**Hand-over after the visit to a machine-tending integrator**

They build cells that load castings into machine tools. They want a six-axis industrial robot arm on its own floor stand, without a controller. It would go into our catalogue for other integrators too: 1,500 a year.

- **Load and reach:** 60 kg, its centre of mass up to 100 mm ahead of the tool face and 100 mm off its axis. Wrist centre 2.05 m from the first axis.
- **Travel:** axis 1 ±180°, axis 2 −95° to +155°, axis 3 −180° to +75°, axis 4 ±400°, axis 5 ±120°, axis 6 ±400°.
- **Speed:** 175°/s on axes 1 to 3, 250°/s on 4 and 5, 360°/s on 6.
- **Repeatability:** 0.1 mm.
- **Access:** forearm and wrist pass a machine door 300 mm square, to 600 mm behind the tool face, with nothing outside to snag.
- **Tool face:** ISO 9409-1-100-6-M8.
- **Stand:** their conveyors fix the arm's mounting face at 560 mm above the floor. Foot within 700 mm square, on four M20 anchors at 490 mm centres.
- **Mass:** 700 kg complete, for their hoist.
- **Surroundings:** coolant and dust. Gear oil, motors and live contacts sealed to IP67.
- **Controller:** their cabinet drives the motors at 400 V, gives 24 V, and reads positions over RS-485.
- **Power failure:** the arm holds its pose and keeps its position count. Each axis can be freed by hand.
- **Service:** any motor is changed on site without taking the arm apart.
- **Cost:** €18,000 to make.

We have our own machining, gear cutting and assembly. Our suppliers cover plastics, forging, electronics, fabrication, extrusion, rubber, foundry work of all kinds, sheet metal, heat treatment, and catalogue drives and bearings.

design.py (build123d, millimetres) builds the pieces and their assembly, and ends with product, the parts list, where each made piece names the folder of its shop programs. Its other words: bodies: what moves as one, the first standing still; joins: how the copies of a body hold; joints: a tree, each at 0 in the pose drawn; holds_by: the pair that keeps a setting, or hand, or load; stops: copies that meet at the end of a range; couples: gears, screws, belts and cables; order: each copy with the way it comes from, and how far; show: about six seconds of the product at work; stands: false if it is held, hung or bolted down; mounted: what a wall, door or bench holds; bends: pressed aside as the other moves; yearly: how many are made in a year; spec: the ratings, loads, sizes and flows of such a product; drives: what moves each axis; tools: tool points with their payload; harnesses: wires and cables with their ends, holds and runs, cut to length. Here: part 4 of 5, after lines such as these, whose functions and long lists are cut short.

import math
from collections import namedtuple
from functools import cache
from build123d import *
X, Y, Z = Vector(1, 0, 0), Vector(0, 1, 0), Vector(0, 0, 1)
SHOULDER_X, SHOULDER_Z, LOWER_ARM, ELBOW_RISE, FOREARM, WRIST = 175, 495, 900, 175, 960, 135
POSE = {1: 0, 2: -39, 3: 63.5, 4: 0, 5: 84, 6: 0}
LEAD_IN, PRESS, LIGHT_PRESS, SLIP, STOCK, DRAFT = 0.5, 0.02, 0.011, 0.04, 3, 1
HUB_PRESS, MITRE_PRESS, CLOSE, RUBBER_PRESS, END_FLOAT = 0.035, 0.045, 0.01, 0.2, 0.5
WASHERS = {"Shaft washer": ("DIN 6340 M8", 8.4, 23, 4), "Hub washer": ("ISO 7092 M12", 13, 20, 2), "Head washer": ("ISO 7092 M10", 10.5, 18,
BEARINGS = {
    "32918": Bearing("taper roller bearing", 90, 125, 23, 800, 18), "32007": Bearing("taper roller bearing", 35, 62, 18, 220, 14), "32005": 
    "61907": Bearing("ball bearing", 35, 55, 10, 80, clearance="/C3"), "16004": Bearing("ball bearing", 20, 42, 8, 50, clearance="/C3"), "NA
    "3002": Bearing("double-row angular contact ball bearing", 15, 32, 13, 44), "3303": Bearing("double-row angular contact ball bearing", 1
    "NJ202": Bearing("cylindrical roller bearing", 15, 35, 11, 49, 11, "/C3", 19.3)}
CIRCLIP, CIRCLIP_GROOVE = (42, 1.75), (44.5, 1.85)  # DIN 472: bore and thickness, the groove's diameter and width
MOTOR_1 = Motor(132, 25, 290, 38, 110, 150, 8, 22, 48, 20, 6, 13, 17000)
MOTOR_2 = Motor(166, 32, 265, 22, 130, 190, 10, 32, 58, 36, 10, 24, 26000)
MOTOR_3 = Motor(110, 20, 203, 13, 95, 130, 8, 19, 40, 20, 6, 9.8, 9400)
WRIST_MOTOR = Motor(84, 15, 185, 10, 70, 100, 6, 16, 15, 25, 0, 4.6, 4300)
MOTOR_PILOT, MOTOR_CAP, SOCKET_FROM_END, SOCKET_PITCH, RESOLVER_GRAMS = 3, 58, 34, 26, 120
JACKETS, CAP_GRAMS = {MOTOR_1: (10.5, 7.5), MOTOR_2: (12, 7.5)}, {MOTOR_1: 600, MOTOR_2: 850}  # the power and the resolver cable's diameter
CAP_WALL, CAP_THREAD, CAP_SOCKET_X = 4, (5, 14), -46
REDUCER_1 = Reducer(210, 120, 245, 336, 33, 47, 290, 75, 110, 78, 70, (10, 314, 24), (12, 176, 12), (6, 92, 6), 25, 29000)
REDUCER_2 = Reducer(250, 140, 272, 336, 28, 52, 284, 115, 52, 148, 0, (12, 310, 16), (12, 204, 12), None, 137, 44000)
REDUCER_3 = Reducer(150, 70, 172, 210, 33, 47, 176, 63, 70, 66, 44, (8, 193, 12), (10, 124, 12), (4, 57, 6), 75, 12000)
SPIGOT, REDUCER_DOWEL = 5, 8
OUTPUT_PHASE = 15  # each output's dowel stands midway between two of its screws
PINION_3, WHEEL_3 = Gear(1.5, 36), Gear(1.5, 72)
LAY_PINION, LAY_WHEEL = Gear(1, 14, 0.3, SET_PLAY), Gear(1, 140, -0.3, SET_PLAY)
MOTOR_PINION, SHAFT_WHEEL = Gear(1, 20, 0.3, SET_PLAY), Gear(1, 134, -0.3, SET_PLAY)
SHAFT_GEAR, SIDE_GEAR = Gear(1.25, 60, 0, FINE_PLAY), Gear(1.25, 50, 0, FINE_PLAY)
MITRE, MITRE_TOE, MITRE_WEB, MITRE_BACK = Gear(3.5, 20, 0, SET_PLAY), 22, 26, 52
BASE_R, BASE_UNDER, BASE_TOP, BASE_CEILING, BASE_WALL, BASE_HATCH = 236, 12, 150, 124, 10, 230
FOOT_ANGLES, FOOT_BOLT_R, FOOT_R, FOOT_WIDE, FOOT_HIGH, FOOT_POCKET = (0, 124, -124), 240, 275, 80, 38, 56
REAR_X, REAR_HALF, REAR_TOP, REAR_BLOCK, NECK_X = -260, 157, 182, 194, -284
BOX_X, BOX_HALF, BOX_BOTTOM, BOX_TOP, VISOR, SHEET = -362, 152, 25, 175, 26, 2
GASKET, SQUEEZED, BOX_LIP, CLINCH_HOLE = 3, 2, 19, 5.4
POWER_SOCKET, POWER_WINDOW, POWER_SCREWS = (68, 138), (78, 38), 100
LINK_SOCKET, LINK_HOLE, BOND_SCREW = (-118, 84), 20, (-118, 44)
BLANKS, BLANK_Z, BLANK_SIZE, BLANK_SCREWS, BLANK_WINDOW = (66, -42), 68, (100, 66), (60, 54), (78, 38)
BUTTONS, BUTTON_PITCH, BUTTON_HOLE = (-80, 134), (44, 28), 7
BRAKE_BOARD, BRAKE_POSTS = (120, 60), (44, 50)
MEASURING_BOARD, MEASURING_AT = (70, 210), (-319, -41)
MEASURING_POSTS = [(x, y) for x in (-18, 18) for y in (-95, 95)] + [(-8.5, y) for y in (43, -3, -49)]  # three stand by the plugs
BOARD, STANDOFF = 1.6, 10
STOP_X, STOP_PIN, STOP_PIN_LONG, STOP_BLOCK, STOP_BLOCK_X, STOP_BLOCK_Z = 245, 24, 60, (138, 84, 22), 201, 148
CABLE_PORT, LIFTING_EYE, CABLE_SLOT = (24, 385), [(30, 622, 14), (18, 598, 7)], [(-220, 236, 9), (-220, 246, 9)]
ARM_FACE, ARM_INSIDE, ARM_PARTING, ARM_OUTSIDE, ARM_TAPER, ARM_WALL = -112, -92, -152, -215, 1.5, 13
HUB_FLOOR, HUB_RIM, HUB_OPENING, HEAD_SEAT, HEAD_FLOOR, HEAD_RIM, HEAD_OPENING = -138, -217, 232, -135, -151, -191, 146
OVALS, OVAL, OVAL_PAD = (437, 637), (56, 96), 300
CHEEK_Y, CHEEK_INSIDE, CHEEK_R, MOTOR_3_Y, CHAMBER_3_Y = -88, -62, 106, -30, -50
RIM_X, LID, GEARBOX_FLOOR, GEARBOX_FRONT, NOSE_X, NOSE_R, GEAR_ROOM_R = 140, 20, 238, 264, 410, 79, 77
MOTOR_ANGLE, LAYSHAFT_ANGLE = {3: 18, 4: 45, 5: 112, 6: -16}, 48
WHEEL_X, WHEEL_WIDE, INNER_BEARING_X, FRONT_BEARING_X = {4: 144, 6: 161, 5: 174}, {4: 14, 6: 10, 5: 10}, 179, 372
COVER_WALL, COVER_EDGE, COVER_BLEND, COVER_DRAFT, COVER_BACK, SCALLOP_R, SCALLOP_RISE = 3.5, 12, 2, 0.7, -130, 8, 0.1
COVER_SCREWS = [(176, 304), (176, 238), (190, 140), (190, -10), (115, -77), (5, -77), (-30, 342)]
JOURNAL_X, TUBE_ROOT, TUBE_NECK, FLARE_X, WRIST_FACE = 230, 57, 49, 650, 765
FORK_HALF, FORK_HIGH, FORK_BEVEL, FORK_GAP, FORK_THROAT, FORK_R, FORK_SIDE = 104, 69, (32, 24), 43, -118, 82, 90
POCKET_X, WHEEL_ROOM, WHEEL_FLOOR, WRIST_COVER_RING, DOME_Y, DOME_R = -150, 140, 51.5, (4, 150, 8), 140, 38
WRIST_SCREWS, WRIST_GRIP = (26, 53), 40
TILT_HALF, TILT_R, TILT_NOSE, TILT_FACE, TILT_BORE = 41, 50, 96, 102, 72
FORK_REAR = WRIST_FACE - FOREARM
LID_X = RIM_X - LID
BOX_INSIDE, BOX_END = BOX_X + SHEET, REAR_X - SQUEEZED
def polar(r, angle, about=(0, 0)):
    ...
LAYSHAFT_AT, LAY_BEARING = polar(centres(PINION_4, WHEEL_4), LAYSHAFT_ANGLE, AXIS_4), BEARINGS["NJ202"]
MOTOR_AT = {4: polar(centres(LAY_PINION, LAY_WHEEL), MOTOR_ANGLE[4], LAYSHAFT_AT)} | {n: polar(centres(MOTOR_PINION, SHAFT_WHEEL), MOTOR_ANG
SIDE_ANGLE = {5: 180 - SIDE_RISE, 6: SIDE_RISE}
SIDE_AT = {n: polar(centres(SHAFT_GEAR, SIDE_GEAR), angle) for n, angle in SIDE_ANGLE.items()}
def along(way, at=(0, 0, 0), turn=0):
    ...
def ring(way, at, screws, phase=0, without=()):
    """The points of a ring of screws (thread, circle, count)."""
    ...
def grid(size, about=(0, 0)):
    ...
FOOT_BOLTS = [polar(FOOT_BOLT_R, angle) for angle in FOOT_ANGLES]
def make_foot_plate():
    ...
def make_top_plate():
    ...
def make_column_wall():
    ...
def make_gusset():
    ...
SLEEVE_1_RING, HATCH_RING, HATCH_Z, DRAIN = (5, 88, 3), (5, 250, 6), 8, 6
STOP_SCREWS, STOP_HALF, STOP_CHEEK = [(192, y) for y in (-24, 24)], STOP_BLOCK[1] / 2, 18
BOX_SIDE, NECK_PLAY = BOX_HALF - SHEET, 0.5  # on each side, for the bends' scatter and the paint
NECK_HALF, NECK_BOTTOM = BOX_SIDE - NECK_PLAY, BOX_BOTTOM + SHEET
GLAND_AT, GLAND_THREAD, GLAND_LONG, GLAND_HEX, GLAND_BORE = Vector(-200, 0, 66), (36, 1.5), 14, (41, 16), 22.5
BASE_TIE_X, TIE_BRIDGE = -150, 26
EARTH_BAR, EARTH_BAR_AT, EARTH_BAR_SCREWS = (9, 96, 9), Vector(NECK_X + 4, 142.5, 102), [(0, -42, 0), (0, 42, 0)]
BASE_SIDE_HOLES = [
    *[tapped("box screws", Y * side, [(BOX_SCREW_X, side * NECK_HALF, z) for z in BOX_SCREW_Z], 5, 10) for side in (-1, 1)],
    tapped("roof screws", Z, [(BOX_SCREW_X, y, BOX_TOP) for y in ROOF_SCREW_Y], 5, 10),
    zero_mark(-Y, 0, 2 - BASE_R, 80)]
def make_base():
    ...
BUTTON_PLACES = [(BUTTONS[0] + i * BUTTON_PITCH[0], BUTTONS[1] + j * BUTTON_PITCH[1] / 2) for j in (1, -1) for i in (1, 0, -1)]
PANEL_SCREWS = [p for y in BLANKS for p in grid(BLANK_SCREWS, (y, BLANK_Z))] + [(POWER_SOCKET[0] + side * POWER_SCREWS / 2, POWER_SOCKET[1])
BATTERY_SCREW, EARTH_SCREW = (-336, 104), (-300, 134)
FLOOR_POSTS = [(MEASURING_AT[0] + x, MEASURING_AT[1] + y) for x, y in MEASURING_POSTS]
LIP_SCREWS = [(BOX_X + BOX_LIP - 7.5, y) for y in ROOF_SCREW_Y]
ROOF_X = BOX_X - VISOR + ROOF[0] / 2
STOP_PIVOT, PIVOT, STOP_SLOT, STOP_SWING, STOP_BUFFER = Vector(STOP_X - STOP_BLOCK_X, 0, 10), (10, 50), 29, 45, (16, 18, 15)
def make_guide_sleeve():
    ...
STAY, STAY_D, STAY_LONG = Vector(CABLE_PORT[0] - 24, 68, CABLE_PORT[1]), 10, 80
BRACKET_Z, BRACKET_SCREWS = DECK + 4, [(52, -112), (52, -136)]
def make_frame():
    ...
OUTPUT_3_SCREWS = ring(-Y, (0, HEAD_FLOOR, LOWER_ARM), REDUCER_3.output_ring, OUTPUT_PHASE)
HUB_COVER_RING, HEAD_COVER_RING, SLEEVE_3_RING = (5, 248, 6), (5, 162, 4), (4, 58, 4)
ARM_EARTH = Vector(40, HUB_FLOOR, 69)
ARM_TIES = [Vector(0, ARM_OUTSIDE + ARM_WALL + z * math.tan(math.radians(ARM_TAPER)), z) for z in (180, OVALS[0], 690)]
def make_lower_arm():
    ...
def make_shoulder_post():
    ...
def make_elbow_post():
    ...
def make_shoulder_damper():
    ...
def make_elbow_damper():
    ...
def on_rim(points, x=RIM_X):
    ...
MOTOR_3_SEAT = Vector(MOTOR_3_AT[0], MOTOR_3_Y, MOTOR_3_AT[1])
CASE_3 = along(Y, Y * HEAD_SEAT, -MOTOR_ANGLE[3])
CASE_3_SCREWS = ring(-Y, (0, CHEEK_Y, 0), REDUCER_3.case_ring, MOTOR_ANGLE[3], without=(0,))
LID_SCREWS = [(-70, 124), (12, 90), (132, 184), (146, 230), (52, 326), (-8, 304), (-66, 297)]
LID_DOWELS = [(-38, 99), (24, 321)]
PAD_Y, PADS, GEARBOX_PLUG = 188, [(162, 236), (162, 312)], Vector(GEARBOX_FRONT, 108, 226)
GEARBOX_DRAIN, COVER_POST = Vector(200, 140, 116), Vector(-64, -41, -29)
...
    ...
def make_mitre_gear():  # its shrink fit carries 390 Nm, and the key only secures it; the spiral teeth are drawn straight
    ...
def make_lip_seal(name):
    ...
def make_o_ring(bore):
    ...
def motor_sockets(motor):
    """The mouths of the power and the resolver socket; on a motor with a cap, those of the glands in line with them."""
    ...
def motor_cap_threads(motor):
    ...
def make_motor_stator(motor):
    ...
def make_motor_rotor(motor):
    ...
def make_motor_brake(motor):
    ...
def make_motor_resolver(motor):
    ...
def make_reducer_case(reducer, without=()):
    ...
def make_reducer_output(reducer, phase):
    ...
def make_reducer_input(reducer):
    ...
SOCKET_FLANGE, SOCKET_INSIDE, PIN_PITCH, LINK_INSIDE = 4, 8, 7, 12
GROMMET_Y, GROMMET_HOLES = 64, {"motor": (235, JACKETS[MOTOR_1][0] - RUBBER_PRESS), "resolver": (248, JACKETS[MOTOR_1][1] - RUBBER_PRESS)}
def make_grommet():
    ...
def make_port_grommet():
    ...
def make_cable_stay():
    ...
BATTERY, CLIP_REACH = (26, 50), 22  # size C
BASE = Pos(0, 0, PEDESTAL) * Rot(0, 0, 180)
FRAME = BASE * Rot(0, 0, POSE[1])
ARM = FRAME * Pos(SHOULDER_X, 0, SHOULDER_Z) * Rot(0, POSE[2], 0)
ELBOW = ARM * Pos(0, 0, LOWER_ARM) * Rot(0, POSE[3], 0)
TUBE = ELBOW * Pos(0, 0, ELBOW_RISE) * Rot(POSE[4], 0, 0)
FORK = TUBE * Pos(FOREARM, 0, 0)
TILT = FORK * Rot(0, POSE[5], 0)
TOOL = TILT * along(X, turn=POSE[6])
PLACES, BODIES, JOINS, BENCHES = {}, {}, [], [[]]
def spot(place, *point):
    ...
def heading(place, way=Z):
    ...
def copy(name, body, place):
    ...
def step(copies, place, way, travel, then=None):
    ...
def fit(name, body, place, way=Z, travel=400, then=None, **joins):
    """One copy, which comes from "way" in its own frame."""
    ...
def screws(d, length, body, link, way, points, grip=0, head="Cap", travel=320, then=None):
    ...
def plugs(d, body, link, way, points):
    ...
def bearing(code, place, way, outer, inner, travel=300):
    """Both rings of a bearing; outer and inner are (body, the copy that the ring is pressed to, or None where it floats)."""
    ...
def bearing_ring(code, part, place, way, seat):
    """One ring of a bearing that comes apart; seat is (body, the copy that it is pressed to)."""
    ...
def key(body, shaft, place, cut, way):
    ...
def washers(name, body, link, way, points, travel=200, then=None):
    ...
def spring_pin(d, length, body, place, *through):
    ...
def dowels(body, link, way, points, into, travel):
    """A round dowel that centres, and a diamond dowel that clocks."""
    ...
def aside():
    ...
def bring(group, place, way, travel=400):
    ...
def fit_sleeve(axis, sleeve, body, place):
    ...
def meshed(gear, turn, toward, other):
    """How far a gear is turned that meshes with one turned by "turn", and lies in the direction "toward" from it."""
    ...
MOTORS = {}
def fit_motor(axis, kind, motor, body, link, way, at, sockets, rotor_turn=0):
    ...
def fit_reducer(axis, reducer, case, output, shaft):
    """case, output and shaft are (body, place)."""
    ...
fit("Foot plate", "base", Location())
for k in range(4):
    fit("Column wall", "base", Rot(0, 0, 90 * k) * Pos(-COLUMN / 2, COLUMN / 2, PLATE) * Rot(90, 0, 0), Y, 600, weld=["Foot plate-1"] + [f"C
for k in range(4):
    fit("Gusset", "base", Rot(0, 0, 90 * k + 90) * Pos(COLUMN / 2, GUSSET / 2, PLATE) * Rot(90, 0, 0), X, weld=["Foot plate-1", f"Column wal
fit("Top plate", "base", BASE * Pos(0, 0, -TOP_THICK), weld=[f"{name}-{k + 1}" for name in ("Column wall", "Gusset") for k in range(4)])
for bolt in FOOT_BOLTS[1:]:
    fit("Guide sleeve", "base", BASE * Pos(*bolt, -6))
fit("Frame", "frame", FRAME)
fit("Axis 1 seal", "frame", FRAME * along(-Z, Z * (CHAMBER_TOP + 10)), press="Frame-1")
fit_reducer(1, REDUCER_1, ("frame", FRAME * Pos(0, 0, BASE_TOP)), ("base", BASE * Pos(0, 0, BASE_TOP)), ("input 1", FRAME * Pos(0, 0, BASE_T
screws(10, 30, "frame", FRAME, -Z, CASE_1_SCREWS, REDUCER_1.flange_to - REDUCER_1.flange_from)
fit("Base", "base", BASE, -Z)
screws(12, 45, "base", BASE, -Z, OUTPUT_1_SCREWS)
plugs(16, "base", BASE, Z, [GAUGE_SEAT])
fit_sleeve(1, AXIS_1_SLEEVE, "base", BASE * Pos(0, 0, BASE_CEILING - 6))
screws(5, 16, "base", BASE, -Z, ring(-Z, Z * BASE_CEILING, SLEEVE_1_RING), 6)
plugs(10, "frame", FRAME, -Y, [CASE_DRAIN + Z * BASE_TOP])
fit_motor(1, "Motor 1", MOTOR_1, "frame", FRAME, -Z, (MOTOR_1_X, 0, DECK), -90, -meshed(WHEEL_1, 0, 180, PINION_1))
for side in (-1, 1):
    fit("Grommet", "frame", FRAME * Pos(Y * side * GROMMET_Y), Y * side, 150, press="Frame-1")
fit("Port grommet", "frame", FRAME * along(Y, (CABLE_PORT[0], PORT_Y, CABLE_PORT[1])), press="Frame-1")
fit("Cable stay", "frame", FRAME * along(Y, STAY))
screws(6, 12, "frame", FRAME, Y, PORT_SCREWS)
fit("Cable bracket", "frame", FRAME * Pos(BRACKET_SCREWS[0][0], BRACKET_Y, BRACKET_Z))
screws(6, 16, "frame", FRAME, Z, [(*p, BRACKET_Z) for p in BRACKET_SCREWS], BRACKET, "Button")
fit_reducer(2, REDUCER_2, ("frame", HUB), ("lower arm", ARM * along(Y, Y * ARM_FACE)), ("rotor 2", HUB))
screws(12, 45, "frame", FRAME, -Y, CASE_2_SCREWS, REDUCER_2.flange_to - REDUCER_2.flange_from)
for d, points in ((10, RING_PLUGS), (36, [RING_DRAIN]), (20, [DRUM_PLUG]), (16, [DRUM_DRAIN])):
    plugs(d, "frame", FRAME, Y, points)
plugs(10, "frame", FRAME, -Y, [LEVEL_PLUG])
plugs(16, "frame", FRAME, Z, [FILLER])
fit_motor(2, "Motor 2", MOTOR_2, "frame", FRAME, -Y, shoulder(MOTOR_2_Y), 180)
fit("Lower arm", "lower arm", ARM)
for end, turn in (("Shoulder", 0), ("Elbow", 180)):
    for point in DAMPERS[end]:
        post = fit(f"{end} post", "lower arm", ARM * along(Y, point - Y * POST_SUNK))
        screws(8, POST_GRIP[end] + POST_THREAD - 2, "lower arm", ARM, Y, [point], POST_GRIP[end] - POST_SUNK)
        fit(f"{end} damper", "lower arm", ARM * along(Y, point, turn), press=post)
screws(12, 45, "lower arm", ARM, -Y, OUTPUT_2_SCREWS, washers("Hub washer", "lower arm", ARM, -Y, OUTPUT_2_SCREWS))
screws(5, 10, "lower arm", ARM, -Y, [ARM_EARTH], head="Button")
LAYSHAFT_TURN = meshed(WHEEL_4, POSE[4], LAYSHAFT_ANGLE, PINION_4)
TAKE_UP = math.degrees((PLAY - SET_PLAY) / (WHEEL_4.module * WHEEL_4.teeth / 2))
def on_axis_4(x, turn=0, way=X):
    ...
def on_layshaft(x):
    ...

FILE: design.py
HOUSING, ON_FOREARM, ON_OUTER, ON_INNER = ("elbow", "Elbow housing-1"), ("forearm", "Forearm-1"), ("outer shaft", "Outer shaft-1"), ("inner shaft", "Inner shaft-1")
ON_LAYSHAFT, LAY_SEAT = ("layshaft", "Layshaft-1"), on_layshaft(GEARBOX_FLOOR + LAY_BEARING.width) * Rot(180, 0, 0)
OUTER, INNER = on_axis_4(OUTER_X), on_axis_4(WHEEL_X[6])
OUTER_END, INNER_SEAL_X = OUTER_X + OUTER_SHAFT.outside[-1][1], [OUTER_X + z for _, z in OUTER_SHAFT.inside[2:4]]
aside()
fit("Elbow housing", "elbow", ELBOW)
bearing("32918", on_axis_4(FRONT_BEARING_X), Z, HOUSING, ON_FOREARM)
fit("Axis 4 seal", "elbow", on_axis_4(NOSE_X - 1, way=-X), -Z, press="Elbow housing-1")
fit("Forearm", "forearm", TUBE, X)
bearing("32918", on_axis_4(GEARBOX_FLOOR + BEARINGS["32918"].width, way=-X), Z, HOUSING, ON_FOREARM, 400)
fit("Outer shaft seal", "forearm", on_axis_4(JOURNAL_X + 10 + OUTER_SEAL_SEAT, way=-X), press="Forearm-1")
bearing("61907", on_axis_4(JOURNAL_X), -Z, ("forearm", None), ON_OUTER, 400)
fit("Outer shaft", "outer shaft", OUTER, Z, 650)
fit("Outer shaft seal", "forearm", on_axis_4(WRIST_FACE - 22 - END_FLOAT - OUTER_SEAL_SEAT), press="Forearm-1")
fit("Inner shaft seal", "outer shaft", on_axis_4(INNER_SEAL_X[0], way=-X), press="Outer shaft-1")
bearing("61907", on_axis_4(WRIST_FACE - 22), Z, ("forearm", None), ON_OUTER)
bearing_ring("NJ202", "outer", LAY_SEAT, Z, HOUSING)
fit("Preload ring", "forearm", on_axis_4(GEARBOX_FLOOR, way=-X))
fit("Axis 4 wheel", "forearm", on_axis_4(GEARBOX_FLOOR, TAKE_UP, -X))
fit("Counter wheel", "forearm", on_axis_4(GEARBOX_FLOOR - COUNTER_AT, -TAKE_UP, -X))
screws(8, 45, "forearm", TUBE, -X, ring(-X, X * GEARBOX_FLOOR, WHEEL_4_RING), COUNTER_AT + COUNTER_WEB)
fit("Hub spacer", "outer shaft", on_axis_4(JOURNAL_X, way=-X))
fit("Hub spacer", "outer shaft", on_axis_4(WRIST_FACE - 12))
key(*ON_OUTER, OUTER, OUTER_SHAFT.cuts[0], -Z)
key(*ON_OUTER, OUTER, OUTER_SHAFT.cuts[1], Z)
fit("Outer wheel", "outer shaft", on_axis_4(WHEEL_X[5]), -Z, press="Outer shaft-1")
fit("Outer gear", "outer shaft", on_axis_4(WRIST_FACE - 12 + SHIM), press="Outer shaft-1")
bearing("16004", on_axis_4(INNER_BEARING_X), -Z, ("outer shaft", None), ON_INNER)
fit("Circlip", "outer shaft", on_axis_4(CIRCLIP_X - CIRCLIP[1] / 2), -Z, snap="Outer wheel-1")
fit("Inner shaft", "inner shaft", INNER, Z, 700)
fit("Inner shaft seal", "outer shaft", on_axis_4(INNER_SEAL_X[1]), press="Outer shaft-1")
bearing("16004", on_axis_4(OUTER_END + 1), Z, ("outer shaft", None), ON_INNER)
key(*ON_INNER, INNER, INNER_SHAFT.cuts[0], -Z)
key(*ON_INNER, INNER, INNER_SHAFT.cuts[1], Z)

fit("Inner wheel", "inner shaft", INNER, -Z, press="Inner shaft-1")
fit("Inner gear", "inner shaft", on_axis_4(OUTER_END + 9), press="Inner shaft-1")
# The layshaft is built up under the bench press. Its front ring then slides past the wheels' teeth and into its rollers, without force.
aside()
fit("Layshaft", "layshaft", on_layshaft(LAYSHAFT_X), -Z)
bearing_ring("NJ202", "inner", LAY_SEAT, -Z, ON_LAYSHAFT)
key(*ON_LAYSHAFT, on_layshaft(LAYSHAFT_X), LAYSHAFT.cuts[0], -Z)
fit("Drive wheel", "layshaft", on_layshaft(WHEEL_X[4] + WHEEL_WIDE[4]) * Rot(180, 0, 0), press="Layshaft-1")
bearing("3002", on_layshaft(LAYSHAFT_X), -Z, ("elbow", None), ON_LAYSHAFT)
bring("layshaft", on_layshaft(LAYSHAFT_X), -Z)
dowels("elbow", ELBOW, -X, on_rim(LID_DOWELS[::-1]), "Elbow housing-1", 60)
step([copy("Gear lid", "elbow", ELBOW)], ELBOW, -X, 15, Z * 320)
screws(6, 30, "elbow", ELBOW, -X, on_rim(LID_SCREWS), LID)
plugs(16, "elbow", ELBOW, X, [GEARBOX_PLUG])
plugs(16, "elbow", ELBOW, Y, [GEARBOX_DRAIN])
fit("Cable guide", "elbow", ELBOW * along(-X, (LID_X, 0, GUIDE_SCREWS[0][1]), 180))
screws(6, 12, "elbow", ELBOW, -X, on_rim(GUIDE_SCREWS, LID_X), STRAP)
for n, sockets, wheel, turn, pinion in ((4, 180, LAY_WHEEL, LAYSHAFT_TURN, LAY_PINION), (5, -90, SHAFT_WHEEL, POSE[4], MOTOR_PINION), (6, -90, SHAFT_WHEEL, POSE[4], MOTOR_PINION)):
    fit_motor(n, "Wrist motor", WRIST_MOTOR, "elbow", ELBOW, X, (LID_X, *MOTOR_AT[n]), sockets, meshed(wheel, turn, MOTOR_ANGLE[n], pinion))

# ---- Wrist
ON_FORK, ON_FLANGE, ON_CROSS = ("forearm", "Wrist fork-1"), ("flange", "Tool flange-1"), ("cross shaft", "Cross shaft-1")
ON_HUB, ON_CAP = ("tilt", "Wheel hub-1"), ("tilt", "Flange cap-1")
RIGHT, LEFT = TILT * along(-Y), TILT * along(Y)
CROSS = LEFT * Rot(0, 0, 180 / MITRE.teeth - POSE[6])
aside()
fit("Wrist fork", "forearm", FORK)
# The fork is warmed to 90 C. A sleeve over each pinion's shaft pushes the needle bearing home by its outer ring; then the M8 in the shaft's end draws the thrust bearing on.
for n, side in ((5, -1), (6, 1)):
    line, on_shaft = FORK * along(X, (0, *SIDE_AT[n]), meshed(SHAFT_GEAR, 0, SIDE_ANGLE[n], SIDE_GEAR)), (f"side shaft {n}", f"Axis {n} hypoid pinion-1")
    aside()
    fit(f"Axis {n} hypoid pinion", on_shaft[0], line)
    bearing("NA6903", line * Pos(0, 0, NEEDLE_X), -Z, ON_FORK, on_shaft)
    bring(on_shaft[0], line, -Z)
    fit("Side spacer", on_shaft[0], line * Pos(0, 0, THRUST_X), -Z)
    bearing("3303", line * Pos(0, 0, POCKET_X), -Z, ON_FORK, on_shaft)
    fit("Bearing keeper", "forearm", FORK * along(-X, (POCKET_X, *SIDE_AT[n])))
    screws(5, 16, "forearm", FORK, -X, KEEPER_SCREWS[n], KEEPER + KEEPER_NIP, "Button")
    key(*on_shaft, line, SIDE_KEY, -Z)
    fit("Side shaft gear", on_shaft[0], line * (Pos(0, 0, SIDE_X) if n == 5 else Pos(0, 0, POCKET_X) * Rot(180, 0, 0)), Z * side, press=on_shaft[1])
    screws(8, 16, on_shaft[0], line, -Z, [Z * SIDE_X], washers("Shaft washer", on_shaft[0], line, -Z, [Z * SIDE_X]))
    fit("Axis 5 seal", "forearm", FORK * along(Y * side, Y * side * (WHEEL_FLOOR - 7.5)), -Z, 30, then=X * 200, press="Wrist fork-1")
aside()
fit("Tilt housing", "tilt", TILT)
plugs(10, "tilt", TILT, -Z, [TILT_PLUG])
bring("tilt housing", FORK, X)
aside()
fit("Wheel hub", "tilt", RIGHT)
bearing("32005", RIGHT * along(-Z, Z * TAIL_CUP), Z, ON_HUB, ON_CROSS)
bearing_ring("32007", "outer", RIGHT * Pos(0, 0, HUB_CUP), Z, ON_HUB)
bring("wheel hub", RIGHT, Z)
fit("Axis 5 hypoid wheel", "tilt", RIGHT)
for point in trunnion_holes(Z, WHEEL_BACK - 3 - 50 / 2)[1]:
    spring_pin(5, 50, "tilt", RIGHT * Pos(point), "Axis 5 hypoid wheel-1", "Wheel hub-1", "Tilt housing-1")
screws(5, 45, "tilt", RIGHT, Z, trunnion_holes(Z, WHEEL_BACK - 6)[0])
aside()
fit("Trunnion", "tilt", LEFT)
bearing("32007", LEFT * along(-Z, Z * MITRE_CUP), Z, ("tilt", "Trunnion-1"), ON_CROSS)
fit("Cross shaft", "cross shaft", CROSS)
fit("Thrust ring", "cross shaft", CROSS * Pos(0, 0, MITRE_BACK), -Z)
key(*ON_CROSS, CROSS, MITRE_KEY, -Z)
fit("Mitre gear", "cross shaft", CROSS, -Z, press="Cross shaft-1")
fit("Cross spacer", "cross shaft", CROSS * Pos(0, 0, TAIL - TAIL_CUP - SHIM), -Z)
bring("cross shaft", LEFT, Z)
for point in trunnion_holes(Z, TRUNNION_END - 45 / 2)[1]:
    spring_pin(5, 45, "tilt", LEFT * Pos(point), "Trunnion-1", "Tilt housing-1")
screws(5, 45, "tilt", LEFT, Z, trunnion_holes(Z, TRUNNION_END)[0])
fit("Wheel shim", "cross shaft", CROSS * Pos(0, 0, CROSS_FLANGE))
fit("Axis 6 hypoid wheel", "cross shaft", CROSS)
for point in wheel_6_holes(WHEEL_6_BACK - 16 / 2)[1]:
    spring_pin(5, 16, "cross shaft", CROSS * Pos(point), "Axis 6 hypoid wheel-1", "Cross shaft-1")
screws(6, 16, "cross shaft", CROSS, Z, wheel_6_holes(WHEEL_6_BACK)[0])
fit("Thrust ring", "cross shaft", CROSS * Pos(0, 0, DOME_CUP - CONE - SHIM))
bearing_ring("32007", "inner", LEFT * along(-Z, Z * DOME_CUP), -Z, ON_CROSS)
# The dome takes its cup and the cover its cone under the bench press, so that both close the wrist without force.
aside()
fit("Wrist dome", "forearm", FORK * along(Y, Y * FORK_SIDE))
bearing_ring("32007", "outer", LEFT * along(-Z, Z * DOME_CUP), Z, ("forearm", "Wrist dome-1"))
bring("wrist dome", FORK, Y)
aside()
fit("Wrist cover", "forearm", FORK * along(-Y, -Y * FORK_SIDE))
fit("Thrust ring", "forearm", FORK * along(-Y, -Y * (HUB_CUP + CONE)), -Z)
bearing_ring("32007", "inner", RIGHT * Pos(0, 0, HUB_CUP), -Z, ("forearm", "Wrist cover-1"))
bring("wrist cover", FORK, -Y)
for side, points in FORK_PLUGS.items():
    screws(4, 16, "forearm", FORK, Y * side, ring(Y * side, Y * side * FORK_SIDE, WRIST_COVER_RING), COVER_GRIP)
    plugs(10, "forearm", FORK, Y * side, points)
aside()
fit("Flange cap", "tilt", TILT * along(X, X * TILT_FACE))
bearing("32007", TOOL * Pos(0, 0, FLANGE_CUP), Z, ON_CAP, ON_FLANGE)
fit("Axis 6 seal", "tilt", TILT * along(-X, X * (TILT_FACE + 18)), -Z, press="Flange cap-1")
fit("Tool flange", "flange", TOOL)
fit("Bearing spacer", "flange", TOOL * Pos(0, 0, MITRE_CUP), -Z)
bearing("32007", TOOL * along(-Z, Z * MITRE_CUP), Z, ON_CAP, ON_FLANGE)
fit("Thrust ring", "flange", TOOL * Pos(0, 0, MITRE_BACK), -Z)
key(*ON_FLANGE, TOOL, MITRE_KEY, -Z)
fit("Mitre gear", "flange", TOOL, -Z, press="Tool flange-1")
fit("End washer", "flange", TOOL * along(-Z, Z * MITRE_WEB))
screws(8, 20, "flange", TOOL, -Z, [Z * MITRE_WEB], 4, "Button")
bring("flange unit", TOOL, Z)
screws(5, 20, "tilt", TILT, X, CAP_BOLTS, CAP_GRIP)
dowels("forearm", FORK, -X, on_rim(WRIST_DOWELS, FORK_REAR), "Wrist fork-1", 400)
bring("wrist", FORK, X)
for side in (1, -1):
    seats = [p for p in on_rim(WRIST_BOLTS, FORK_REAR + WRIST_GRIP) if p.Z * side > 0]
    screws(10, 60, "forearm", FORK, X, seats, washers("Head washer", "forearm", FORK, X, seats, 60, Z * side * 200), travel=97, then=Z * side * 200)

# ---- Axis 3
HEAD = ARM * Pos(0, 0, LOWER_ARM)
fit("Axis 3 seal", "elbow", ELBOW * along(-Y, Y * (CHAMBER_3_Y + 7)), press="Elbow housing-1")
fit_reducer(3, REDUCER_3, ("elbow", ELBOW * CASE_3), ("lower arm", HEAD * along(Y, Y * HEAD_SEAT)), ("input 3", ELBOW * along(Y, Y * HEAD_SEAT)))
screws(8, 30, "elbow", ELBOW, -Y, CASE_3_SCREWS, REDUCER_3.flange_to - REDUCER_3.flange_from)
fit_motor(3, "Motor 3", MOTOR_3, "elbow", ELBOW, -Y, MOTOR_3_SEAT, 180, meshed(WHEEL_3, 0, MOTOR_ANGLE[3], PINION_3))
plugs(10, "elbow", ELBOW, Y, CHEEK_PLUGS)
bring("upper arm", ELBOW, Y)
screws(10, 30, "lower arm", ARM, -Y, OUTPUT_3_SCREWS, washers("Head washer", "lower arm", ARM, -Y, OUTPUT_3_SCREWS))
fit_sleeve(3, AXIS_3_SLEEVE, "lower arm", HEAD * along(Y, Y * (HEAD_FLOOR - 4)))
screws(4, 12, "lower arm", HEAD, -Y, ring(-Y, Y * HEAD_FLOOR, SLEEVE_3_RING), 4)

# ---- Connector box, with its boards and battery
BRAKE_AT = BASE * along(-X, (BOX_INSIDE + STANDOFF + BOARD, *BUTTONS), 180)
MEASURING = BASE * Pos(*MEASURING_AT, NECK_BOTTOM + STANDOFF)
CLIP = BASE * Pos(*BATTERY_SCREW, NECK_BOTTOM + 2)
CELL = CLIP * along(-Y, (CLIP_REACH, BATTERY[1] / 2 - 6, BATTERY[0] / 2 + 1))
BAR = BASE * along(-X, EARTH_BAR_AT)
fit("Neck gasket", "base", BASE * along(X, X * (REAR_X - GASKET)), -Z, glue="Base-1")
fit("Harness gland", "base", BASE * along(-X, GLAND_AT))
fit("Earth bar", "base", BAR)
screws(5, 20, "base", BAR, Z, EARTH_BAR_SCREWS, EARTH_BAR[2])
aside()
fit("Connector box", "base", BASE)
for point in LIP_SCREWS:
    fit("Clinch nut", "base", BASE * along(-Z, (*point, BOX_TOP - SHEET)), travel=20, then=X * 160, press="Connector box-1")
for point in on_rim(BUTTON_PLACES, BOX_X):
    fit("Button boot", "base", BASE * along(-X, point), travel=30, press="Connector box-1")
for place in [along(X, p) for p in on_rim([*PANEL_SCREWS, BOND_SCREW], BOX_INSIDE)] + [Pos(*p, NECK_BOTTOM) for p in (BATTERY_SCREW, EARTH_SCREW)]:
    fit("Clinch nut", "base", BASE * place, travel=160, press="Connector box-1")
for place in [along(X, p) for p in on_rim(grid(BRAKE_POSTS, BUTTONS), BOX_X)] + [Pos(*p, BOX_BOTTOM) for p in FLOOR_POSTS]:
    fit("Standoff", "base", BASE * place, -Z, 30, press="Connector box-1")
fit("Link socket", "base", BASE * along(-X, (BOX_X, *LINK_SOCKET)))
fit("Socket nut", "base", BASE * along(X, (BOX_INSIDE, *LINK_SOCKET)))
step([copy("Measuring board", "base", MEASURING)], MEASURING, Z, 4, X * 200)
screws(3, 6, "base", MEASURING, Z, MEASURING_POSTS, BOARD, "Button")
aside()
fit("Battery clip", "base", CLIP)
fit("Battery", "base", CELL, clamp="Battery clip-1")
bring("battery", CLIP, Z)
screws(4, 6, "base", BASE, Z, [(*BATTERY_SCREW, NECK_BOTTOM + 4), (*EARTH_SCREW, NECK_BOTTOM + 2)], head="Button")
screws(4, 6, "base", BASE, -X, on_rim([BOND_SCREW], BOX_X), head="Button")
fit("Brake board", "base", BRAKE_AT, -Z)
screws(3, 6, "base", BRAKE_AT, -Z, grid(BRAKE_POSTS), head="Button")
fit("Power socket", "base", BASE * along(-X, (BOX_X, *POWER_SOCKET)))
screws(4, 10, "base", BASE, -X, on_rim(PANEL_SCREWS[-2:], BOX_X), SOCKET_FLANGE, "Button")
for y in BLANKS:
    fit("Plate gasket", "base", BASE * along(-X, (BOX_X, y, BLANK_Z)), glue="Connector box-1")
    fit("Blank plate", "base", BASE * along(-X, (BOX_X - SQUEEZED, y, BLANK_Z)))
screws(4, 10, "base", BASE, -X, on_rim(PANEL_SCREWS[:-2], BOX_X), SHEET + SQUEEZED, "Button")
bring("connector box", BASE, -X)
for cut in BASE_SIDE_HOLES[:2]:
    screws(5, 10, "base", BASE, cut.way, cut.points, SHEET + NECK_PLAY, "Button")

# ---- Covers, once the harness is in. Contacts lie only in the sealed box and the motors' plugs; the cable ways between them are open, and drain.
for n in (1, 2):
    motor, place, *_ = MOTORS[n]
    fit(f"Motor {n} cap", "frame", place, -Z, 60)
    screws(CAP_THREAD[0], 70, "frame", place, -Z, motor_cap_threads(motor).points, MOTOR_CAP, travel=100)
ROOF_AT = BASE * Pos(ROOF_X, 0, BOX_TOP + SQUEEZED)
aside()
fit("Box roof", "base", ROOF_AT)
fit("Roof gasket", "base", ROOF_AT * Pos(0, 0, -GASKET), -Z, glue="Box roof-1")
bring("roof", ROOF_AT, -X)
screws(5, 12, "base", BASE, Z, BASE_SIDE_HOLES[2].points, SHEET + SQUEEZED, "Button")
screws(4, 10, "base", BASE, Z, [(*p, BOX_TOP) for p in LIP_SCREWS], SHEET + SQUEEZED, "Button")
fit("Base hatch", "base", BASE * along(-Z, Z * HATCH_Z))
screws(5, 10, "base", BASE, -Z, ring(-Z, Z * HATCH_Z, HATCH_RING), SHEET, "Button")
for turn in (0, 180):
    fit("Hub cover", "lower arm", ARM * along(-Y, Y * HUB_RIM, turn), travel=2, then=X * 60)
screws(5, 10, "lower arm", ARM, -Y, ring(-Y, Y * HUB_RIM, HUB_COVER_RING), SHEET, "Button")
fit("Hub grommet", "lower arm", ARM * along(-Y, Y * HUB_RIM), press=["Hub cover-1", "Hub cover-2"])
for z in OVALS:
    fit("Oval plug", "lower arm", ARM * along(Y, (0, ARM_INSIDE, z)), travel=100, press="Lower arm-1")
fit("Head cover", "lower arm", HEAD * along(-Y, Y * HEAD_RIM))
screws(5, 10, "lower arm", HEAD, -Y, ring(-Y, Y * HEAD_RIM, HEAD_COVER_RING, 45), 3, "Button")
fit("Rear cover", "elbow", ELBOW, -X)
screws(5, 12, "elbow", ELBOW, -X, [*on_rim(COVER_SCREWS), COVER_POST], COVER_WALL)

# ---- Onto the pedestal
bring("robot", BASE, Z, 60)
step([copy("Base washer", "base", BASE * Pos(*bolt, FOOT_HIGH)) for bolt in FOOT_BOLTS], BASE, Z, 120)
for bolt in FOOT_BOLTS:
    screws(16, 65, "base", BASE, Z, [(*bolt, FOOT_HIGH)], 3, travel=70, then=Vector(*bolt) / 2)
STOP = BASE * Pos(STOP_BLOCK_X, 0, STOP_BLOCK_Z)
aside()
fit("Stop block", "base", STOP)
for side in (-1, 1):
    fit("Stop buffer", "base", STOP * Pos(STOP_PIVOT.X, side * (STOP_SLOT - STOP_BUFFER[1] / 2)), glue="Stop block-1")
fit("Stop pin", "stop pin", STOP * Pos(STOP_PIVOT))
spring_pin(*PIVOT, "base", STOP * along(X, STOP_PIVOT), "Stop block-1")
bring("stop", STOP, X, 200)
screws(12, 30, "base", BASE, Z, [(*p, STOP_BLOCK_Z) for p in STOP_SCREWS], STOP_BLOCK[2] - 10, travel=60)


# ================================================================ Wiring
TORQUE_PER_AMP = 1.5  # 91 V at 1000 rpm, so that 400 V gives every axis its speed
MOTOR_AMPS, BRAKE_AMPS = {n: round(motor.torque / TORQUE_PER_AMP, 1) for n, (motor, *_) in MOTORS.items()}, {1: 0.7, 2: 0.9, 3: 0.6, 4: 0.4, 5: 0.4, 6: 0.4}
CORE = {1: "2.5 mm2 flex", 2: "4 mm2 flex", 3: "1 mm2 PTFE"} | dict.fromkeys((4, 5, 6), "0.75 mm2 PTFE")
BRAKE_PINS = ["RELEASE", *[f"BRAKE{n}" for n in BRAKE_AMPS], "+24V", *["GND"] * 8]
RESOLVER_PLUGS = {"shoulder axes": (1, 2), "elbow axes": (3, 4), "wrist axes": (5, 6)}
LINK_PINS = ["+24V", "GND", "LINK_A", "LINK_B"]


def resolver_pairs(n):
    """Each screened pair: its two nets, and the drain wire of its screen."""
    group = "A" if n < 4 else "B"
    return [(f"EXCITE_{group}", f"RETURN_{group}", "GND"), (f"SIN{n}", f"NSIN{n}", "GND"), (f"COS{n}", f"NCOS{n}", "GND"), (f"PTC{n}", "GND", "GND")]


def terminal(on, by, link, at, out, **words):
    return {"on": on, "by": by, "at": spot(link, *at), "out": heading(link, out), **words}


def hold(link, at, way, tie=None):
    return {"at": spot(link, *at), "along": heading(link, Vector(way).normalized())} | ({"tie": tie} if tie else {})


def run(start, length, end, *ways, cover=None):
    """ways: a link, then the points on it that the fitter leads the run through."""
    via = [start, length, *[spot(link, *p) for link, *points in ways for p in points], end]
    return {"via": via, "cover": cover} if cover else via


# The controller is in its own cabinet. Its two-channel stop circuit opens the drive contactors and takes the 24 V off the brakes; it fuses every rail.
# Motors: six drives, 400 V, 3 to 16 A and twice that in peaks -> power socket 1 to 18 (U, V, W for each axis, twisted together) -> the motors' power plugs.
# Brakes: 24 V, 3.4 A -> power socket 29 (switched), 30 (for the release buttons), 31 (0 V) -> brake board J1 -> the motors' power plugs. Their wires are insulated as the phases are.
# In a power failure the plug of a portable 24 V battery replaces the cabinet's on the power socket. It has contacts 30 and 31 only, and the battery has its own 5 A fuse.
# Resolvers and winding thermistors: four screened pairs each -> measuring board J1 to J3. The screens are grounded at the board, and end on free pins of the motors' signal plugs.
# Earth: the socket's leading earth contact -> the earth bar, on bare iron of the base -> one core to each motor, and one each to a screw on bare metal in the box and in the lower arm.
# Measuring board: 24 V, 0.3 A, and RS-485 on the link socket -> J4; 3.6 V back-up battery -> J5.
# From the gland to the elbow the cores lie loose and greased in a soft PUR hose; they are tied untwisted at mid-travel, and bear 800 degrees a metre or more.
# The cores of motors 1 and 2 leave the hose in the round jackets of their cables. In the elbow each branch has a glued shrink jacket, on which its plug seals.
SOCKET_BACK, HOSE, EARTH = BOX_X + SOCKET_INSIDE, "white sleeve", "{} mm2 flex 600 V green-yellow"
POWER_PINS = {str(k + 1): (k // 4 - 3.5, k % 4 - 1.5) for k in (*range(18), 28, 29, 30)} | {"PE": (4.7, 0)}
DECK_TIE = Vector(BRACKET_SCREWS[0][0], -170, BRACKET_Z + BRACKET + 13)
JACKET_ENDS = {"motor 1": Vector(-12, -32, -3), "resolver 1": Vector(-11, -34, 6), "motor 2": Vector(-9, -42, 12), "resolver 2": Vector(-3, -48, 14)}  # from the deck tie
ENDS = {
    "power": terminal("Power socket-1", "spring", BASE, (SOCKET_BACK, *POWER_SOCKET), X,
                      pins={pin: spot(BASE, SOCKET_BACK, POWER_SOCKET[0] + PIN_PITCH * u, POWER_SOCKET[1] + PIN_PITCH * v) for pin, (u, v) in POWER_PINS.items()}),
    "earth bar": terminal("Earth bar-1", "screw", BAR, (-EARTH_BAR[0] / 2, 0, EARTH_BAR[2] / 2), -X, row=[0, 0, 1], pitch=8),
    "earth": terminal("Button screw M4x6-2", "ring M4", BASE, (*EARTH_SCREW, NECK_BOTTOM + 2), Vector(*polar(1, -55)), row=[0, 0, 1]),
    "arm earth": terminal("Button screw M5x10-1", "ring M5", ARM, ARM_EARTH, Z.rotate(Axis.Y, 20), row=heading(ARM, -Y)),
    "brakes": {"board": "Brake board-1", "ref": "J1", "fitted_in_place": True},
    **{name: {"board": "Measuring board-1", "ref": f"J{k}", "keyed": f"key {k}", "fitted_in_place": True} for k, name in enumerate(RESOLVER_PLUGS, 1)}}
HOLDS = {
    "supply": hold(BASE, (-272, 50, 116), (0.6, -0.6, -0.6)), "signals": hold(BASE, (-262, -2, 80), (1, 0, -0.35)), "neck": hold(BASE, GLAND_AT, X) | {"by": "Harness gland-1"},
    "base": hold(BASE, (BASE_TIE_X, 0, BASE_UNDER + BASE_WALL + TIE_BRIDGE + 13), X, "Base-1"),
    "deck": hold(FRAME, DECK_TIE, -Y, "Cable bracket-1"), "shoulder": hold(FRAME, DECK_TIE + (0, -68, -4), -Y, "Cable bracket-1"),
    **{f"arm {k}": hold(ARM, at + Y * (TIE_BRIDGE + 9), Z, "Lower arm-1") for k, at in enumerate(ARM_TIES, 1)},
    "elbow": hold(ELBOW, (-6, 11, GUIDE_SCREWS[0][1]), Z, "Cable guide-1"),
    **{f"{name} stay": hold(FRAME, STAY + (side * (STAY_D + d + 1) / 2, STAY_LONG - 14, 0), (-0.25, -0.55, 0.8), "Cable stay-1") for name, side, d in zip(GROMMET_HOLES, (1, -1), JACKETS[MOTOR_1])},
    **{f"{name} grommet {k}": hold(FRAME, (CABLE_SLOT[0][0], side * GROMMET_Y, z), Y) | {"by": f"Grommet-{k}"} for name, (z, _) in GROMMET_HOLES.items() for k, side in ((1, -1), (2, 1))}}
WIRES = [["PE", "power.PE", "earth bar.7", EARTH.format(6)], ["PE", "earth bar.8", "earth.1", EARTH.format(6)], ["PE", "earth bar.9", "arm earth.1", EARTH.format(2.5)],
         ["RELEASE", "power.29", "brakes.1", "AWG20 PTFE 600 V orange", 3.4], ["+24V", "power.30", "brakes.8", "AWG20 PTFE 600 V red", 3.4], ["GND", "power.31", "brakes.16", "AWG20 PTFE 600 V blue", 3.4]]
CABLES = []
for n, (motor, place, stator, _) in sorted(MOTORS.items()):
    power, signal = f"motor {n}", f"resolver {n}"
    for end, plug, at in zip((power, signal), ("M23 6" if motor in JACKETS else "M17 6", "M12 12"), motor_sockets(motor)):
        if motor in JACKETS:
            ENDS[end] = terminal(stator, plug, place, (CAP_SOCKET_X, at.Y, at.Z), X, keyed=f"coding {n}", fitted_in_place=True)
            ENDS[f"{end} jacket"] = hold(FRAME, DECK_TIE + JACKET_ENDS[end], JACKET_ENDS[end] - X * 15) | {"by": "strip", "body": "frame"}
            HOLDS[f"{end} gland"] = hold(place, at - X * 8, X) | dict.fromkeys(("by", "after"), f"Motor {n} cap-1")
        else:
            ENDS[end] = terminal(stator, plug, place, at, X, keyed=f"coding {n}") | ({"exit": heading(place, -Z if n == 6 else Z)} if motor == WRIST_MOTOR else {})
    power_to, signal_to = (f"{end} jacket" if motor in JACKETS else end for end in (power, signal))
    cores = [(f"{phase}{n}", f"power.{3 * n - 2 + k}", CORE[n], colour, MOTOR_AMPS[n]) for k, (phase, colour) in enumerate(zip("UVW", ("brown", "black", "grey")))]
    cores += [("PE", f"earth bar.{n}", CORE[n], "green-yellow"), (f"BRAKE{n}", f"brakes.{n + 1}", "AWG22 PTFE", "red", BRAKE_AMPS[n]), ("GND", f"brakes.{n + 9}", "AWG22 PTFE", "blue", BRAKE_AMPS[n])]
    pairs = [list(zip(range(3 * k + 1, 3 * k + 4), nets, (colour, "white", "grey"))) for k, (nets, colour) in enumerate(zip(resolver_pairs(n), ("red", "yellow", "green", "brown")))]
    WIRES += [[net, start, f"{power_to}.{k}", f"{size} 600 V {colour}", *amps] for k, (net, start, size, colour, *amps) in enumerate(cores, 1)]
    CABLES += [{"kind": "2x0.14 screened robot cable, FEP, with drain wire", "d": 2.5, "from": list(RESOLVER_PLUGS)[(n - 1) // 2], "to": signal_to,
                "cores": [[net, str(12 * ((n - 1) % 2) + k), str(k), colour, 0.01] for k, net, colour in pair]} for pair in pairs]
    if motor in JACKETS:
        CABLES += [{"kind": f"4x{CORE[n].split()[0]} robot cable with brake pair, white PUR, 600 V", "d": JACKETS[motor][0], "from": power_to, "to": power,
                    "cores": [[net, str(k), str(k), f"{colour} {size}", *amps] for k, (net, _, size, colour, *amps) in enumerate(cores, 1)]},
                   {"kind": "12x0.14 robot cable of four screened pairs with drain wires, white PUR", "d": JACKETS[motor][1], "from": signal_to, "to": signal,
                    "cores": [[net, str(k), str(k), colour, 0.01] for pair in pairs for k, net, colour in pair]}]
RUNS = [
    run("power", 95, "supply"), run("brakes", 148, "supply", (BASE, (-305, -40, 136), (-300, 30, 134)), cover="tape"), run("earth", 140, "supply", (BASE, (-290, 112, 55), (-292, 84, 112))),
    run("earth bar", 110, "supply", (BASE, (-292, 90, 118))),
    run("shoulder axes", 110, "signals", (BASE, (-318, 24, 88))), run("elbow axes", 105, "signals", (BASE, (-318, -12, 88))), run("wrist axes", 130, "signals", (BASE, (-318, -48, 88))),
    run("supply", 110, "neck", cover="ties"), run("signals", 65, "neck"), run("neck", 50.5, "base", cover=HOSE),
    run("base", 630, "deck", (BASE, (-60, 0, 62), (-12, 0, 92), (0, 0, 140)), (FRAME, (0, 4, 280), (6, -22, 328), (28, -80, 322)), cover=HOSE),
    run("deck", 68.5, "shoulder", (FRAME, (52, -204, 298)), cover=HOSE),
    run("shoulder", 595, "arm 1", (FRAME, (66, -310, 320), (120, -345, 410), (168, -295, 485)), (ARM, (0, -225, 4), (0, -172, 50)), cover=HOSE),
    run("arm 1", 165, "arm earth", (ARM, (14, -168, 198), (32, -168, 170), (44, -152, 125))), run("arm 1", 258, "arm 2", cover=HOSE), run("arm 2", 254, "arm 3", cover=HOSE),
    run("arm 3", 615, "elbow", (HEAD, (0, -165, -82), (0, -201, -42), (0, -203, -14), (0, -160, 0)), (ELBOW, (0, -30, 0), (-3, 8, 22), (-5, 16, 70)), cover=HOSE),
    *[run("deck", round(way.length + 1), f"{end} jacket", cover="white shrink") for end, way in JACKET_ENDS.items()],
    run("motor 1 jacket", 355, "motor grommet 1", (FRAME, (5, -222, 294), (-70, -198, 276), (-150, -148, 248), (-210, -105, 235))),
    run("resolver 1 jacket", 355, "resolver grommet 1", (FRAME, (5, -226, 305), (-70, -198, 290), (-150, -148, 261), (-210, -105, 248))),
    *[run(f"{name} grommet 1", 2 * GROMMET_Y, f"{name} grommet 2") for name in GROMMET_HOLES],
    run("motor grommet 2", 400, "motor stay", (FRAME, (-190, 125, 238), (-90, 175, 258), (-5, 185, 315))), run("motor stay", 275, "motor 1 gland", (FRAME, (-30, 120, 440), (-110, 135, 505))),
    run("resolver grommet 2", 365, "resolver stay", (FRAME, (-190, 122, 251), (-95, 165, 270), (-25, 172, 325))), run("resolver stay", 280, "resolver 1 gland", (FRAME, (-45, 122, 435), (-130, 140, 498))),
    run("motor 2 jacket", 705, "motor 2 gland", (FRAME, (8, -228, 318), (-34, -180, 314), (-28, -80, 314), (-4, -25, 350), (24, 20, 378), (24, 75, 380), (30, 150, 412), (24, 245, 468))),
    run("resolver 2 jacket", 750, "resolver 2 gland", (FRAME, (8, -238, 324), (-44, -180, 320), (-36, -80, 322), (-8, -30, 360), (24, 10, 390), (24, 75, 393), (30, 150, 424), (24, 245, 492))),
    *[run(f"{end} gland", length, end) for end, length in zip(JACKET_ENDS, (54, 78, 71, 95))],
    *[run("elbow", length, end, (ELBOW, *way), cover="shrink") for end, length, *way in (
        ("motor 3", 270, (-24, 16, 144), (-46, 24, 100), (-56, 60, 32), (-60, 110, 34)), ("resolver 3", 305, (-26, 10, 148), (-50, 14, 100), (-50, 50, 18), (-52, 110, 10)),
        ("motor 4", 235, (4, 22, 200), (24, 24, 280)), ("resolver 4", 210, (10, 24, 195), (22, 34, 255)),
        ("motor 5", 148, (16, 4, 146), (40, -22, 154)), ("resolver 5", 140, (6, 18, 148), (32, 10, 164)),
        ("motor 6", 185, (-30, 16, 148), (-62, 24, 116), (-72, 46, 76)), ("resolver 6", 215, (-32, 12, 154), (-68, 26, 126), (-76, 66, 86)))]]
HARNESSES = [
    {"name": "Link", "after": "Measuring board-1",
     "ends": {"socket": terminal("Link socket-1", "solder", BASE, (BOX_X + LINK_INSIDE, *LINK_SOCKET), X, pitch=3), "board": {"board": "Measuring board-1", "ref": "J4"}},
     "runs": [run("socket", 75, "board", cover="twisted")],
     "wires": [[net, f"socket.{k}", f"board.{k}", f"AWG24 {colour}", 0.3] for k, (net, colour) in enumerate(zip(LINK_PINS, ("red", "blue", "white", "green")), 1)]},
    {"name": "Battery", "after": "@battery",
     "ends": {"cell": terminal("Battery-1", "lead", CELL, (0, 0, BATTERY[1]), Z, pitch=2), "board": {"board": "Measuring board-1", "ref": "J5"}},
     "runs": [run("cell", 50, "board", cover="twisted")], "wires": [["CELL", "cell.1", "board.1", "AWG26 red", 0.01], ["GND", "cell.2", "board.2", "AWG26 black", 0.01]]},
    {"name": "Arm", "after": "@connector box", "ends": ENDS, "holds": HOLDS, "runs": RUNS, "wires": WIRES, "cables": CABLES}]

if __name__ == "__main__":
    def copies(name, piece):
        return [place * piece for place in PLACES[name]]

    assembly = Compound(children=[
        *copies("Foot plate", make_foot_plate()),  # Foot plate
        *copies("Column wall", make_column_wall()),  # Column wall
        *copies("Gusset", make_gusset()),  # Gusset
        *copies("Top plate", make_top_plate()),  # Top plate
        *copies("Guide sleeve", make_guide_sleeve()),  # Guide sleeve
        *copies("Frame", make_frame()),  # Frame
        *copies("Axis 1 seal", make_lip_seal("Axis 1 seal")),  # Axis 1 seal
        *copies("Reducer 1 case", make_reducer_case(REDUCER_1, (12,))),  # Reducer 1 case
        *copies("Reducer 1 output", make_reducer_output(REDUCER_1, OUTPUT_PHASE)),  # Reducer 1 output
        *copies("Reducer 1 input", make_reducer_input(REDUCER_1)),  # Reducer 1 input
        *copies("Axis 1 wheel", make_axis_1_wheel()),  # Axis 1 wheel
        *copies("Cap screw M6x20", make_cap_screw(6, 20)),  # Cap screw M6x20
        *copies("Reducer dowel", make_diamond_dowel(REDUCER_DOWEL, 20)),  # Reducer dowel
        *copies("O-ring 290", make_o_ring(290)),  # O-ring 290
        *copies("Cap screw M10x30", make_cap_screw(10, 30)),  # Cap screw M10x30
        *copies("Base", make_base()),  # Base
        *copies("Cap screw M12x45", make_cap_screw(12, 45)),  # Cap screw M12x45
        *copies("Axis 1 sleeve", make_axis_1_sleeve()),  # Axis 1 sleeve
        *copies("O-ring 66", make_o_ring(66)),  # O-ring 66
        *copies("Cap screw M5x16", make_cap_screw(5, 16)),  # Cap screw M5x16
        *copies("Oil plug M10", make_oil_plug(10)),  # Oil plug M10
        *copies("Motor 1 stator", make_motor_stator(MOTOR_1)),  # Motor 1 stator
        *copies("Motor 1 brake", make_motor_brake(MOTOR_1)),  # Motor 1 brake
        *copies("Motor 1 resolver", make_motor_resolver(MOTOR_1)),  # Motor 1 resolver
        *copies("Motor 1 rotor", make_motor_rotor(MOTOR_1)),  # Motor 1 rotor
        *copies("Axis 1 pinion", make_axis_1_pinion()),  # Axis 1 pinion
        *copies("O-ring 110", make_o_ring(110)),  # O-ring 110
        *copies("Cap screw M8x50", make_cap_screw(8, 50)),  # Cap screw M8x50
        *copies("Grommet", make_grommet()),  # Grommet
        *copies("Port grommet", make_port_grommet()),  # Port grommet
        *copies("Cable stay", make_cable_stay()),  # Cable stay
        *copies("Cap screw M6x12", make_cap_screw(6, 12)),  # Cap screw M6x12
        *copies("Cable bracket", make_cable_bracket()),  # Cable bracket
        *copies("Button screw M6x16", make_button_screw(6, 16)),  # Button screw M6x16
        *copies("Reducer 2 case", make_reducer_case(REDUCER_2)),  # Reducer 2 case
        *copies("Reducer 2 output", make_reducer_output(REDUCER_2, OUTPUT_PHASE)),  # Reducer 2 output
        *copies("Reducer 2 input", make_reducer_input(REDUCER_2)),  # Reducer 2 input
        *copies("O-ring 284", make_o_ring(284)),  # O-ring 284
        *copies("Oil plug M36", make_oil_plug(36)),  # Oil plug M36
        *copies("Oil plug M20", make_oil_plug(20)),  # Oil plug M20
        *copies("Oil plug M16", make_oil_plug(16)),  # Oil plug M16
        *copies("Motor 2 stator", make_motor_stator(MOTOR_2)),  # Motor 2 stator
        *copies("Motor 2 brake", make_motor_brake(MOTOR_2)),  # Motor 2 brake
        *copies("Motor 2 resolver", make_motor_resolver(MOTOR_2)),  # Motor 2 resolver
        *copies("Motor 2 rotor", make_motor_rotor(MOTOR_2)),  # Motor 2 rotor
        *copies("O-ring 130", make_o_ring(130)),  # O-ring 130
        *copies("Cap screw M10x35", make_cap_screw(10, 35)),  # Cap screw M10x35
        *copies("Lower arm", make_lower_arm()),  # Lower arm
        *copies("Shoulder post", make_shoulder_post()),  # Shoulder post
        *copies("Cap screw M8x70", make_cap_screw(8, 70)),  # Cap screw M8x70
        *copies("Shoulder damper", make_shoulder_damper()),  # Shoulder damper
        *copies("Elbow post", make_elbow_post()),  # Elbow post
        *copies("Elbow damper", make_elbow_damper()),  # Elbow damper
        *copies("Hub washer", tube(*WASHERS["Hub washer"][1:])),  # Hub washer
        *copies("Elbow housing", make_elbow_housing()),  # Elbow housing
        *copies("Bearing 32918 outer", make_bearing_ring("32918", outer=True)),  # Bearing 32918 outer
        *copies("Bearing 32918 inner", make_bearing_ring("32918", outer=False)),  # Bearing 32918 inner
        *copies("Axis 4 seal", make_lip_seal("Axis 4 seal")),  # Axis 4 seal
        *copies("Forearm", make_forearm()),  # Forearm
        *copies("Outer shaft seal", make_lip_seal("Outer shaft seal")),  # Outer shaft seal
        *copies("Bearing 61907 outer", make_bearing_ring("61907", outer=True)),  # Bearing 61907 outer
        *copies("Bearing 61907 inner", make_bearing_ring("61907", outer=False)),  # Bearing 61907 inner
        *copies("Outer shaft", make_outer_shaft()),  # Outer shaft
        *copies("Inner shaft seal", make_lip_seal("Inner shaft seal")),  # Inner shaft seal
        *copies("Bearing NJ202 outer", make_bearing_ring("NJ202", outer=True)),  # Bearing NJ202 outer
        *copies("Bearing NJ202 inner", make_bearing_ring("NJ202", outer=False)),  # Bearing NJ202 inner
        *copies("Bearing 3002 outer", make_bearing_ring("3002", outer=True)),  # Bearing 3002 outer
        *copies("Bearing 3002 inner", make_bearing_ring("3002", outer=False)),  # Bearing 3002 inner
        *copies("Preload ring", make_preload_ring()),  # Preload ring
        *copies("Axis 4 wheel", make_axis_4_wheel()),  # Axis 4 wheel
        *copies("Counter wheel", make_counter_wheel()),  # Counter wheel
        *copies("Cap screw M8x45", make_cap_screw(8, 45)),  # Cap screw M8x45
        *copies("Layshaft", make_layshaft()),  # Layshaft
        *copies("Hub spacer", make_hub_spacer()),  # Hub spacer
        *copies("Key 4x25", make_key(4, 25)),  # Key 4x25
        *copies("Key 4x12", make_key(4, 12)),  # Key 4x12
        *copies("Key 6x14", make_key(6, 14)),  # Key 6x14
        *copies("Outer wheel", make_outer_wheel()),  # Outer wheel
        *copies("Outer gear", make_outer_gear()),  # Outer gear
        *copies("Bearing 16004 outer", make_bearing_ring("16004", outer=True)),  # Bearing 16004 outer
        *copies("Bearing 16004 inner", make_bearing_ring("16004", outer=False)),  # Bearing 16004 inner
        *copies("Circlip", make_circlip()),  # Circlip
        *copies("Inner shaft", make_inner_shaft()),  # Inner shaft
        *copies("Inner wheel", make_inner_wheel()),  # Inner wheel
        *copies("Inner gear", make_inner_gear()),  # Inner gear
        *copies("Drive wheel", make_drive_wheel()),  # Drive wheel
        *copies("Dowel", make_dowel(6 + LIGHT_PRESS, 20)),  # Dowel
        *copies("Diamond dowel", make_diamond_dowel(6, 24)),  # Diamond dowel
        *copies("Gear lid", make_gear_lid()),  # Gear lid
        *copies("Cap screw M6x30", make_cap_screw(6, 30)),  # Cap screw M6x30
        *copies("Cable guide", make_cable_guide()),  # Cable guide
        *copies("Wrist motor stator", make_motor_stator(WRIST_MOTOR)),  # Wrist motor stator
        *copies("Wrist motor brake", make_motor_brake(WRIST_MOTOR)),  # Wrist motor brake
        *copies("Wrist motor resolver", make_motor_resolver(WRIST_MOTOR)),  # Wrist motor resolver
        *copies("Wrist motor rotor", make_motor_rotor(WRIST_MOTOR)),  # Wrist motor rotor
        *copies("Axis 4 pinion", make_axis_4_pinion()),  # Axis 4 pinion
        *copies("Spring pin 4x22", make_dowel(4 + PRESS, 22)),  # Spring pin 4x22
        *copies("O-ring 70", make_o_ring(70)),  # O-ring 70
        *copies("Axis 5 pinion", make_axis_5_pinion()),  # Axis 5 pinion
        *copies("Axis 6 pinion", make_axis_6_pinion()),  # Axis 6 pinion
        *copies("Wrist fork", make_wrist_fork()),  # Wrist fork
        *copies("Axis 5 hypoid pinion", make_hypoid_pinion()),  # Axis 5 hypoid pinion
        *copies("Bearing NA6903 outer", make_bearing_ring("NA6903", outer=True)),  # Bearing NA6903 outer
        *copies("Bearing NA6903 inner", make_bearing_ring("NA6903", outer=False)),  # Bearing NA6903 inner
        *copies("Side spacer", make_side_spacer()),  # Side spacer
        *copies("Bearing 3303 outer", make_bearing_ring("3303", outer=True)),  # Bearing 3303 outer
        *copies("Bearing 3303 inner", make_bearing_ring("3303", outer=False)),  # Bearing 3303 inner
        *copies("Bearing keeper", make_bearing_keeper()),  # Bearing keeper
        *copies("Button screw M5x16", make_button_screw(5, 16)),  # Button screw M5x16
        *copies("Key 5x25", make_key(5, 25)),  # Key 5x25
        *copies("Side shaft gear", make_side_shaft_gear()),  # Side shaft gear
        *copies("Shaft washer", tube(*WASHERS["Shaft washer"][1:])),  # Shaft washer
        *copies("Cap screw M8x16", make_cap_screw(8, 16)),  # Cap screw M8x16
        *copies("Axis 5 seal", make_lip_seal("Axis 5 seal")),  # Axis 5 seal
        *copies("Axis 6 hypoid pinion", make_hypoid_pinion()),  # Axis 6 hypoid pinion
        *copies("Tilt housing", make_tilt_housing()),  # Tilt housing
        *copies("Wheel hub", make_wheel_hub()),  # Wheel hub
        *copies("Bearing 32005 outer", make_bearing_ring("32005", outer=True)),  # Bearing 32005 outer
        *copies("Bearing 32005 inner", make_bearing_ring("32005", outer=False)),  # Bearing 32005 inner
        *copies("Bearing 32007 outer", make_bearing_ring("32007", outer=True)),  # Bearing 32007 outer
        *copies("Bearing 32007 inner", make_bearing_ring("32007", outer=False)),  # Bearing 32007 inner
        *copies("Axis 5 hypoid wheel", make_axis_5_hypoid_wheel()),  # Axis 5 hypoid wheel
        *copies("Spring pin 5x50", make_dowel(5 + PRESS, 50)),  # Spring pin 5x50
        *copies("Cap screw M5x45", make_cap_screw(5, 45)),  # Cap screw M5x45
        *copies("Trunnion", make_trunnion()),  # Trunnion
        *copies("Cross shaft", make_cross_shaft()),  # Cross shaft
        *copies("Thrust ring", make_thrust_ring()),  # Thrust ring
        *copies("Key 8x22", make_key(8, 22)),  # Key 8x22
        *copies("Mitre gear", make_mitre_gear()),  # Mitre gear
        *copies("Cross spacer", make_cross_spacer()),  # Cross spacer
        *copies("Spring pin 5x45", make_dowel(5 + PRESS, 45)),  # Spring pin 5x45
        *copies("Wheel shim", make_wheel_shim()),  # Wheel shim
        *copies("Axis 6 hypoid wheel", make_axis_6_hypoid_wheel()),  # Axis 6 hypoid wheel
        *copies("Spring pin 5x16", make_dowel(5 + PRESS, 16)),  # Spring pin 5x16
        *copies("Cap screw M6x16", make_cap_screw(6, 16)),  # Cap screw M6x16
        *copies("Wrist dome", make_wrist_dome()),  # Wrist dome
        *copies("Wrist cover", make_wrist_cover()),  # Wrist cover
        *copies("Cap screw M4x16", make_cap_screw(4, 16)),  # Cap screw M4x16
        *copies("Flange cap", make_flange_cap()),  # Flange cap
        *copies("Axis 6 seal", make_lip_seal("Axis 6 seal")),  # Axis 6 seal
        *copies("Tool flange", make_tool_flange()),  # Tool flange
        *copies("Bearing spacer", make_bearing_spacer()),  # Bearing spacer
        *copies("End washer", make_end_washer()),  # End washer
        *copies("Button screw M8x20", make_button_screw(8, 20)),  # Button screw M8x20
        *copies("Cap screw M5x20", make_cap_screw(5, 20)),  # Cap screw M5x20
        *copies("Head washer", tube(*WASHERS["Head washer"][1:])),  # Head washer
        *copies("Cap screw M10x60", make_cap_screw(10, 60)),  # Cap screw M10x60
        *copies("Axis 3 seal", make_lip_seal("Axis 3 seal")),  # Axis 3 seal
        *copies("Reducer 3 case", make_reducer_case(REDUCER_3, (0,))),  # Reducer 3 case
        *copies("Reducer 3 output", make_reducer_output(REDUCER_3, OUTPUT_PHASE)),  # Reducer 3 output
        *copies("Reducer 3 input", make_reducer_input(REDUCER_3)),  # Reducer 3 input
        *copies("Axis 3 wheel", make_axis_3_wheel()),  # Axis 3 wheel
        *copies("Cap screw M4x20", make_cap_screw(4, 20)),  # Cap screw M4x20
        *copies("O-ring 176", make_o_ring(176)),  # O-ring 176
        *copies("Cap screw M8x30", make_cap_screw(8, 30)),  # Cap screw M8x30
        *copies("Motor 3 stator", make_motor_stator(MOTOR_3)),  # Motor 3 stator
        *copies("Motor 3 brake", make_motor_brake(MOTOR_3)),  # Motor 3 brake
        *copies("Motor 3 resolver", make_motor_resolver(MOTOR_3)),  # Motor 3 resolver
        *copies("Motor 3 rotor", make_motor_rotor(MOTOR_3)),  # Motor 3 rotor
        *copies("Axis 3 pinion", make_axis_3_pinion()),  # Axis 3 pinion
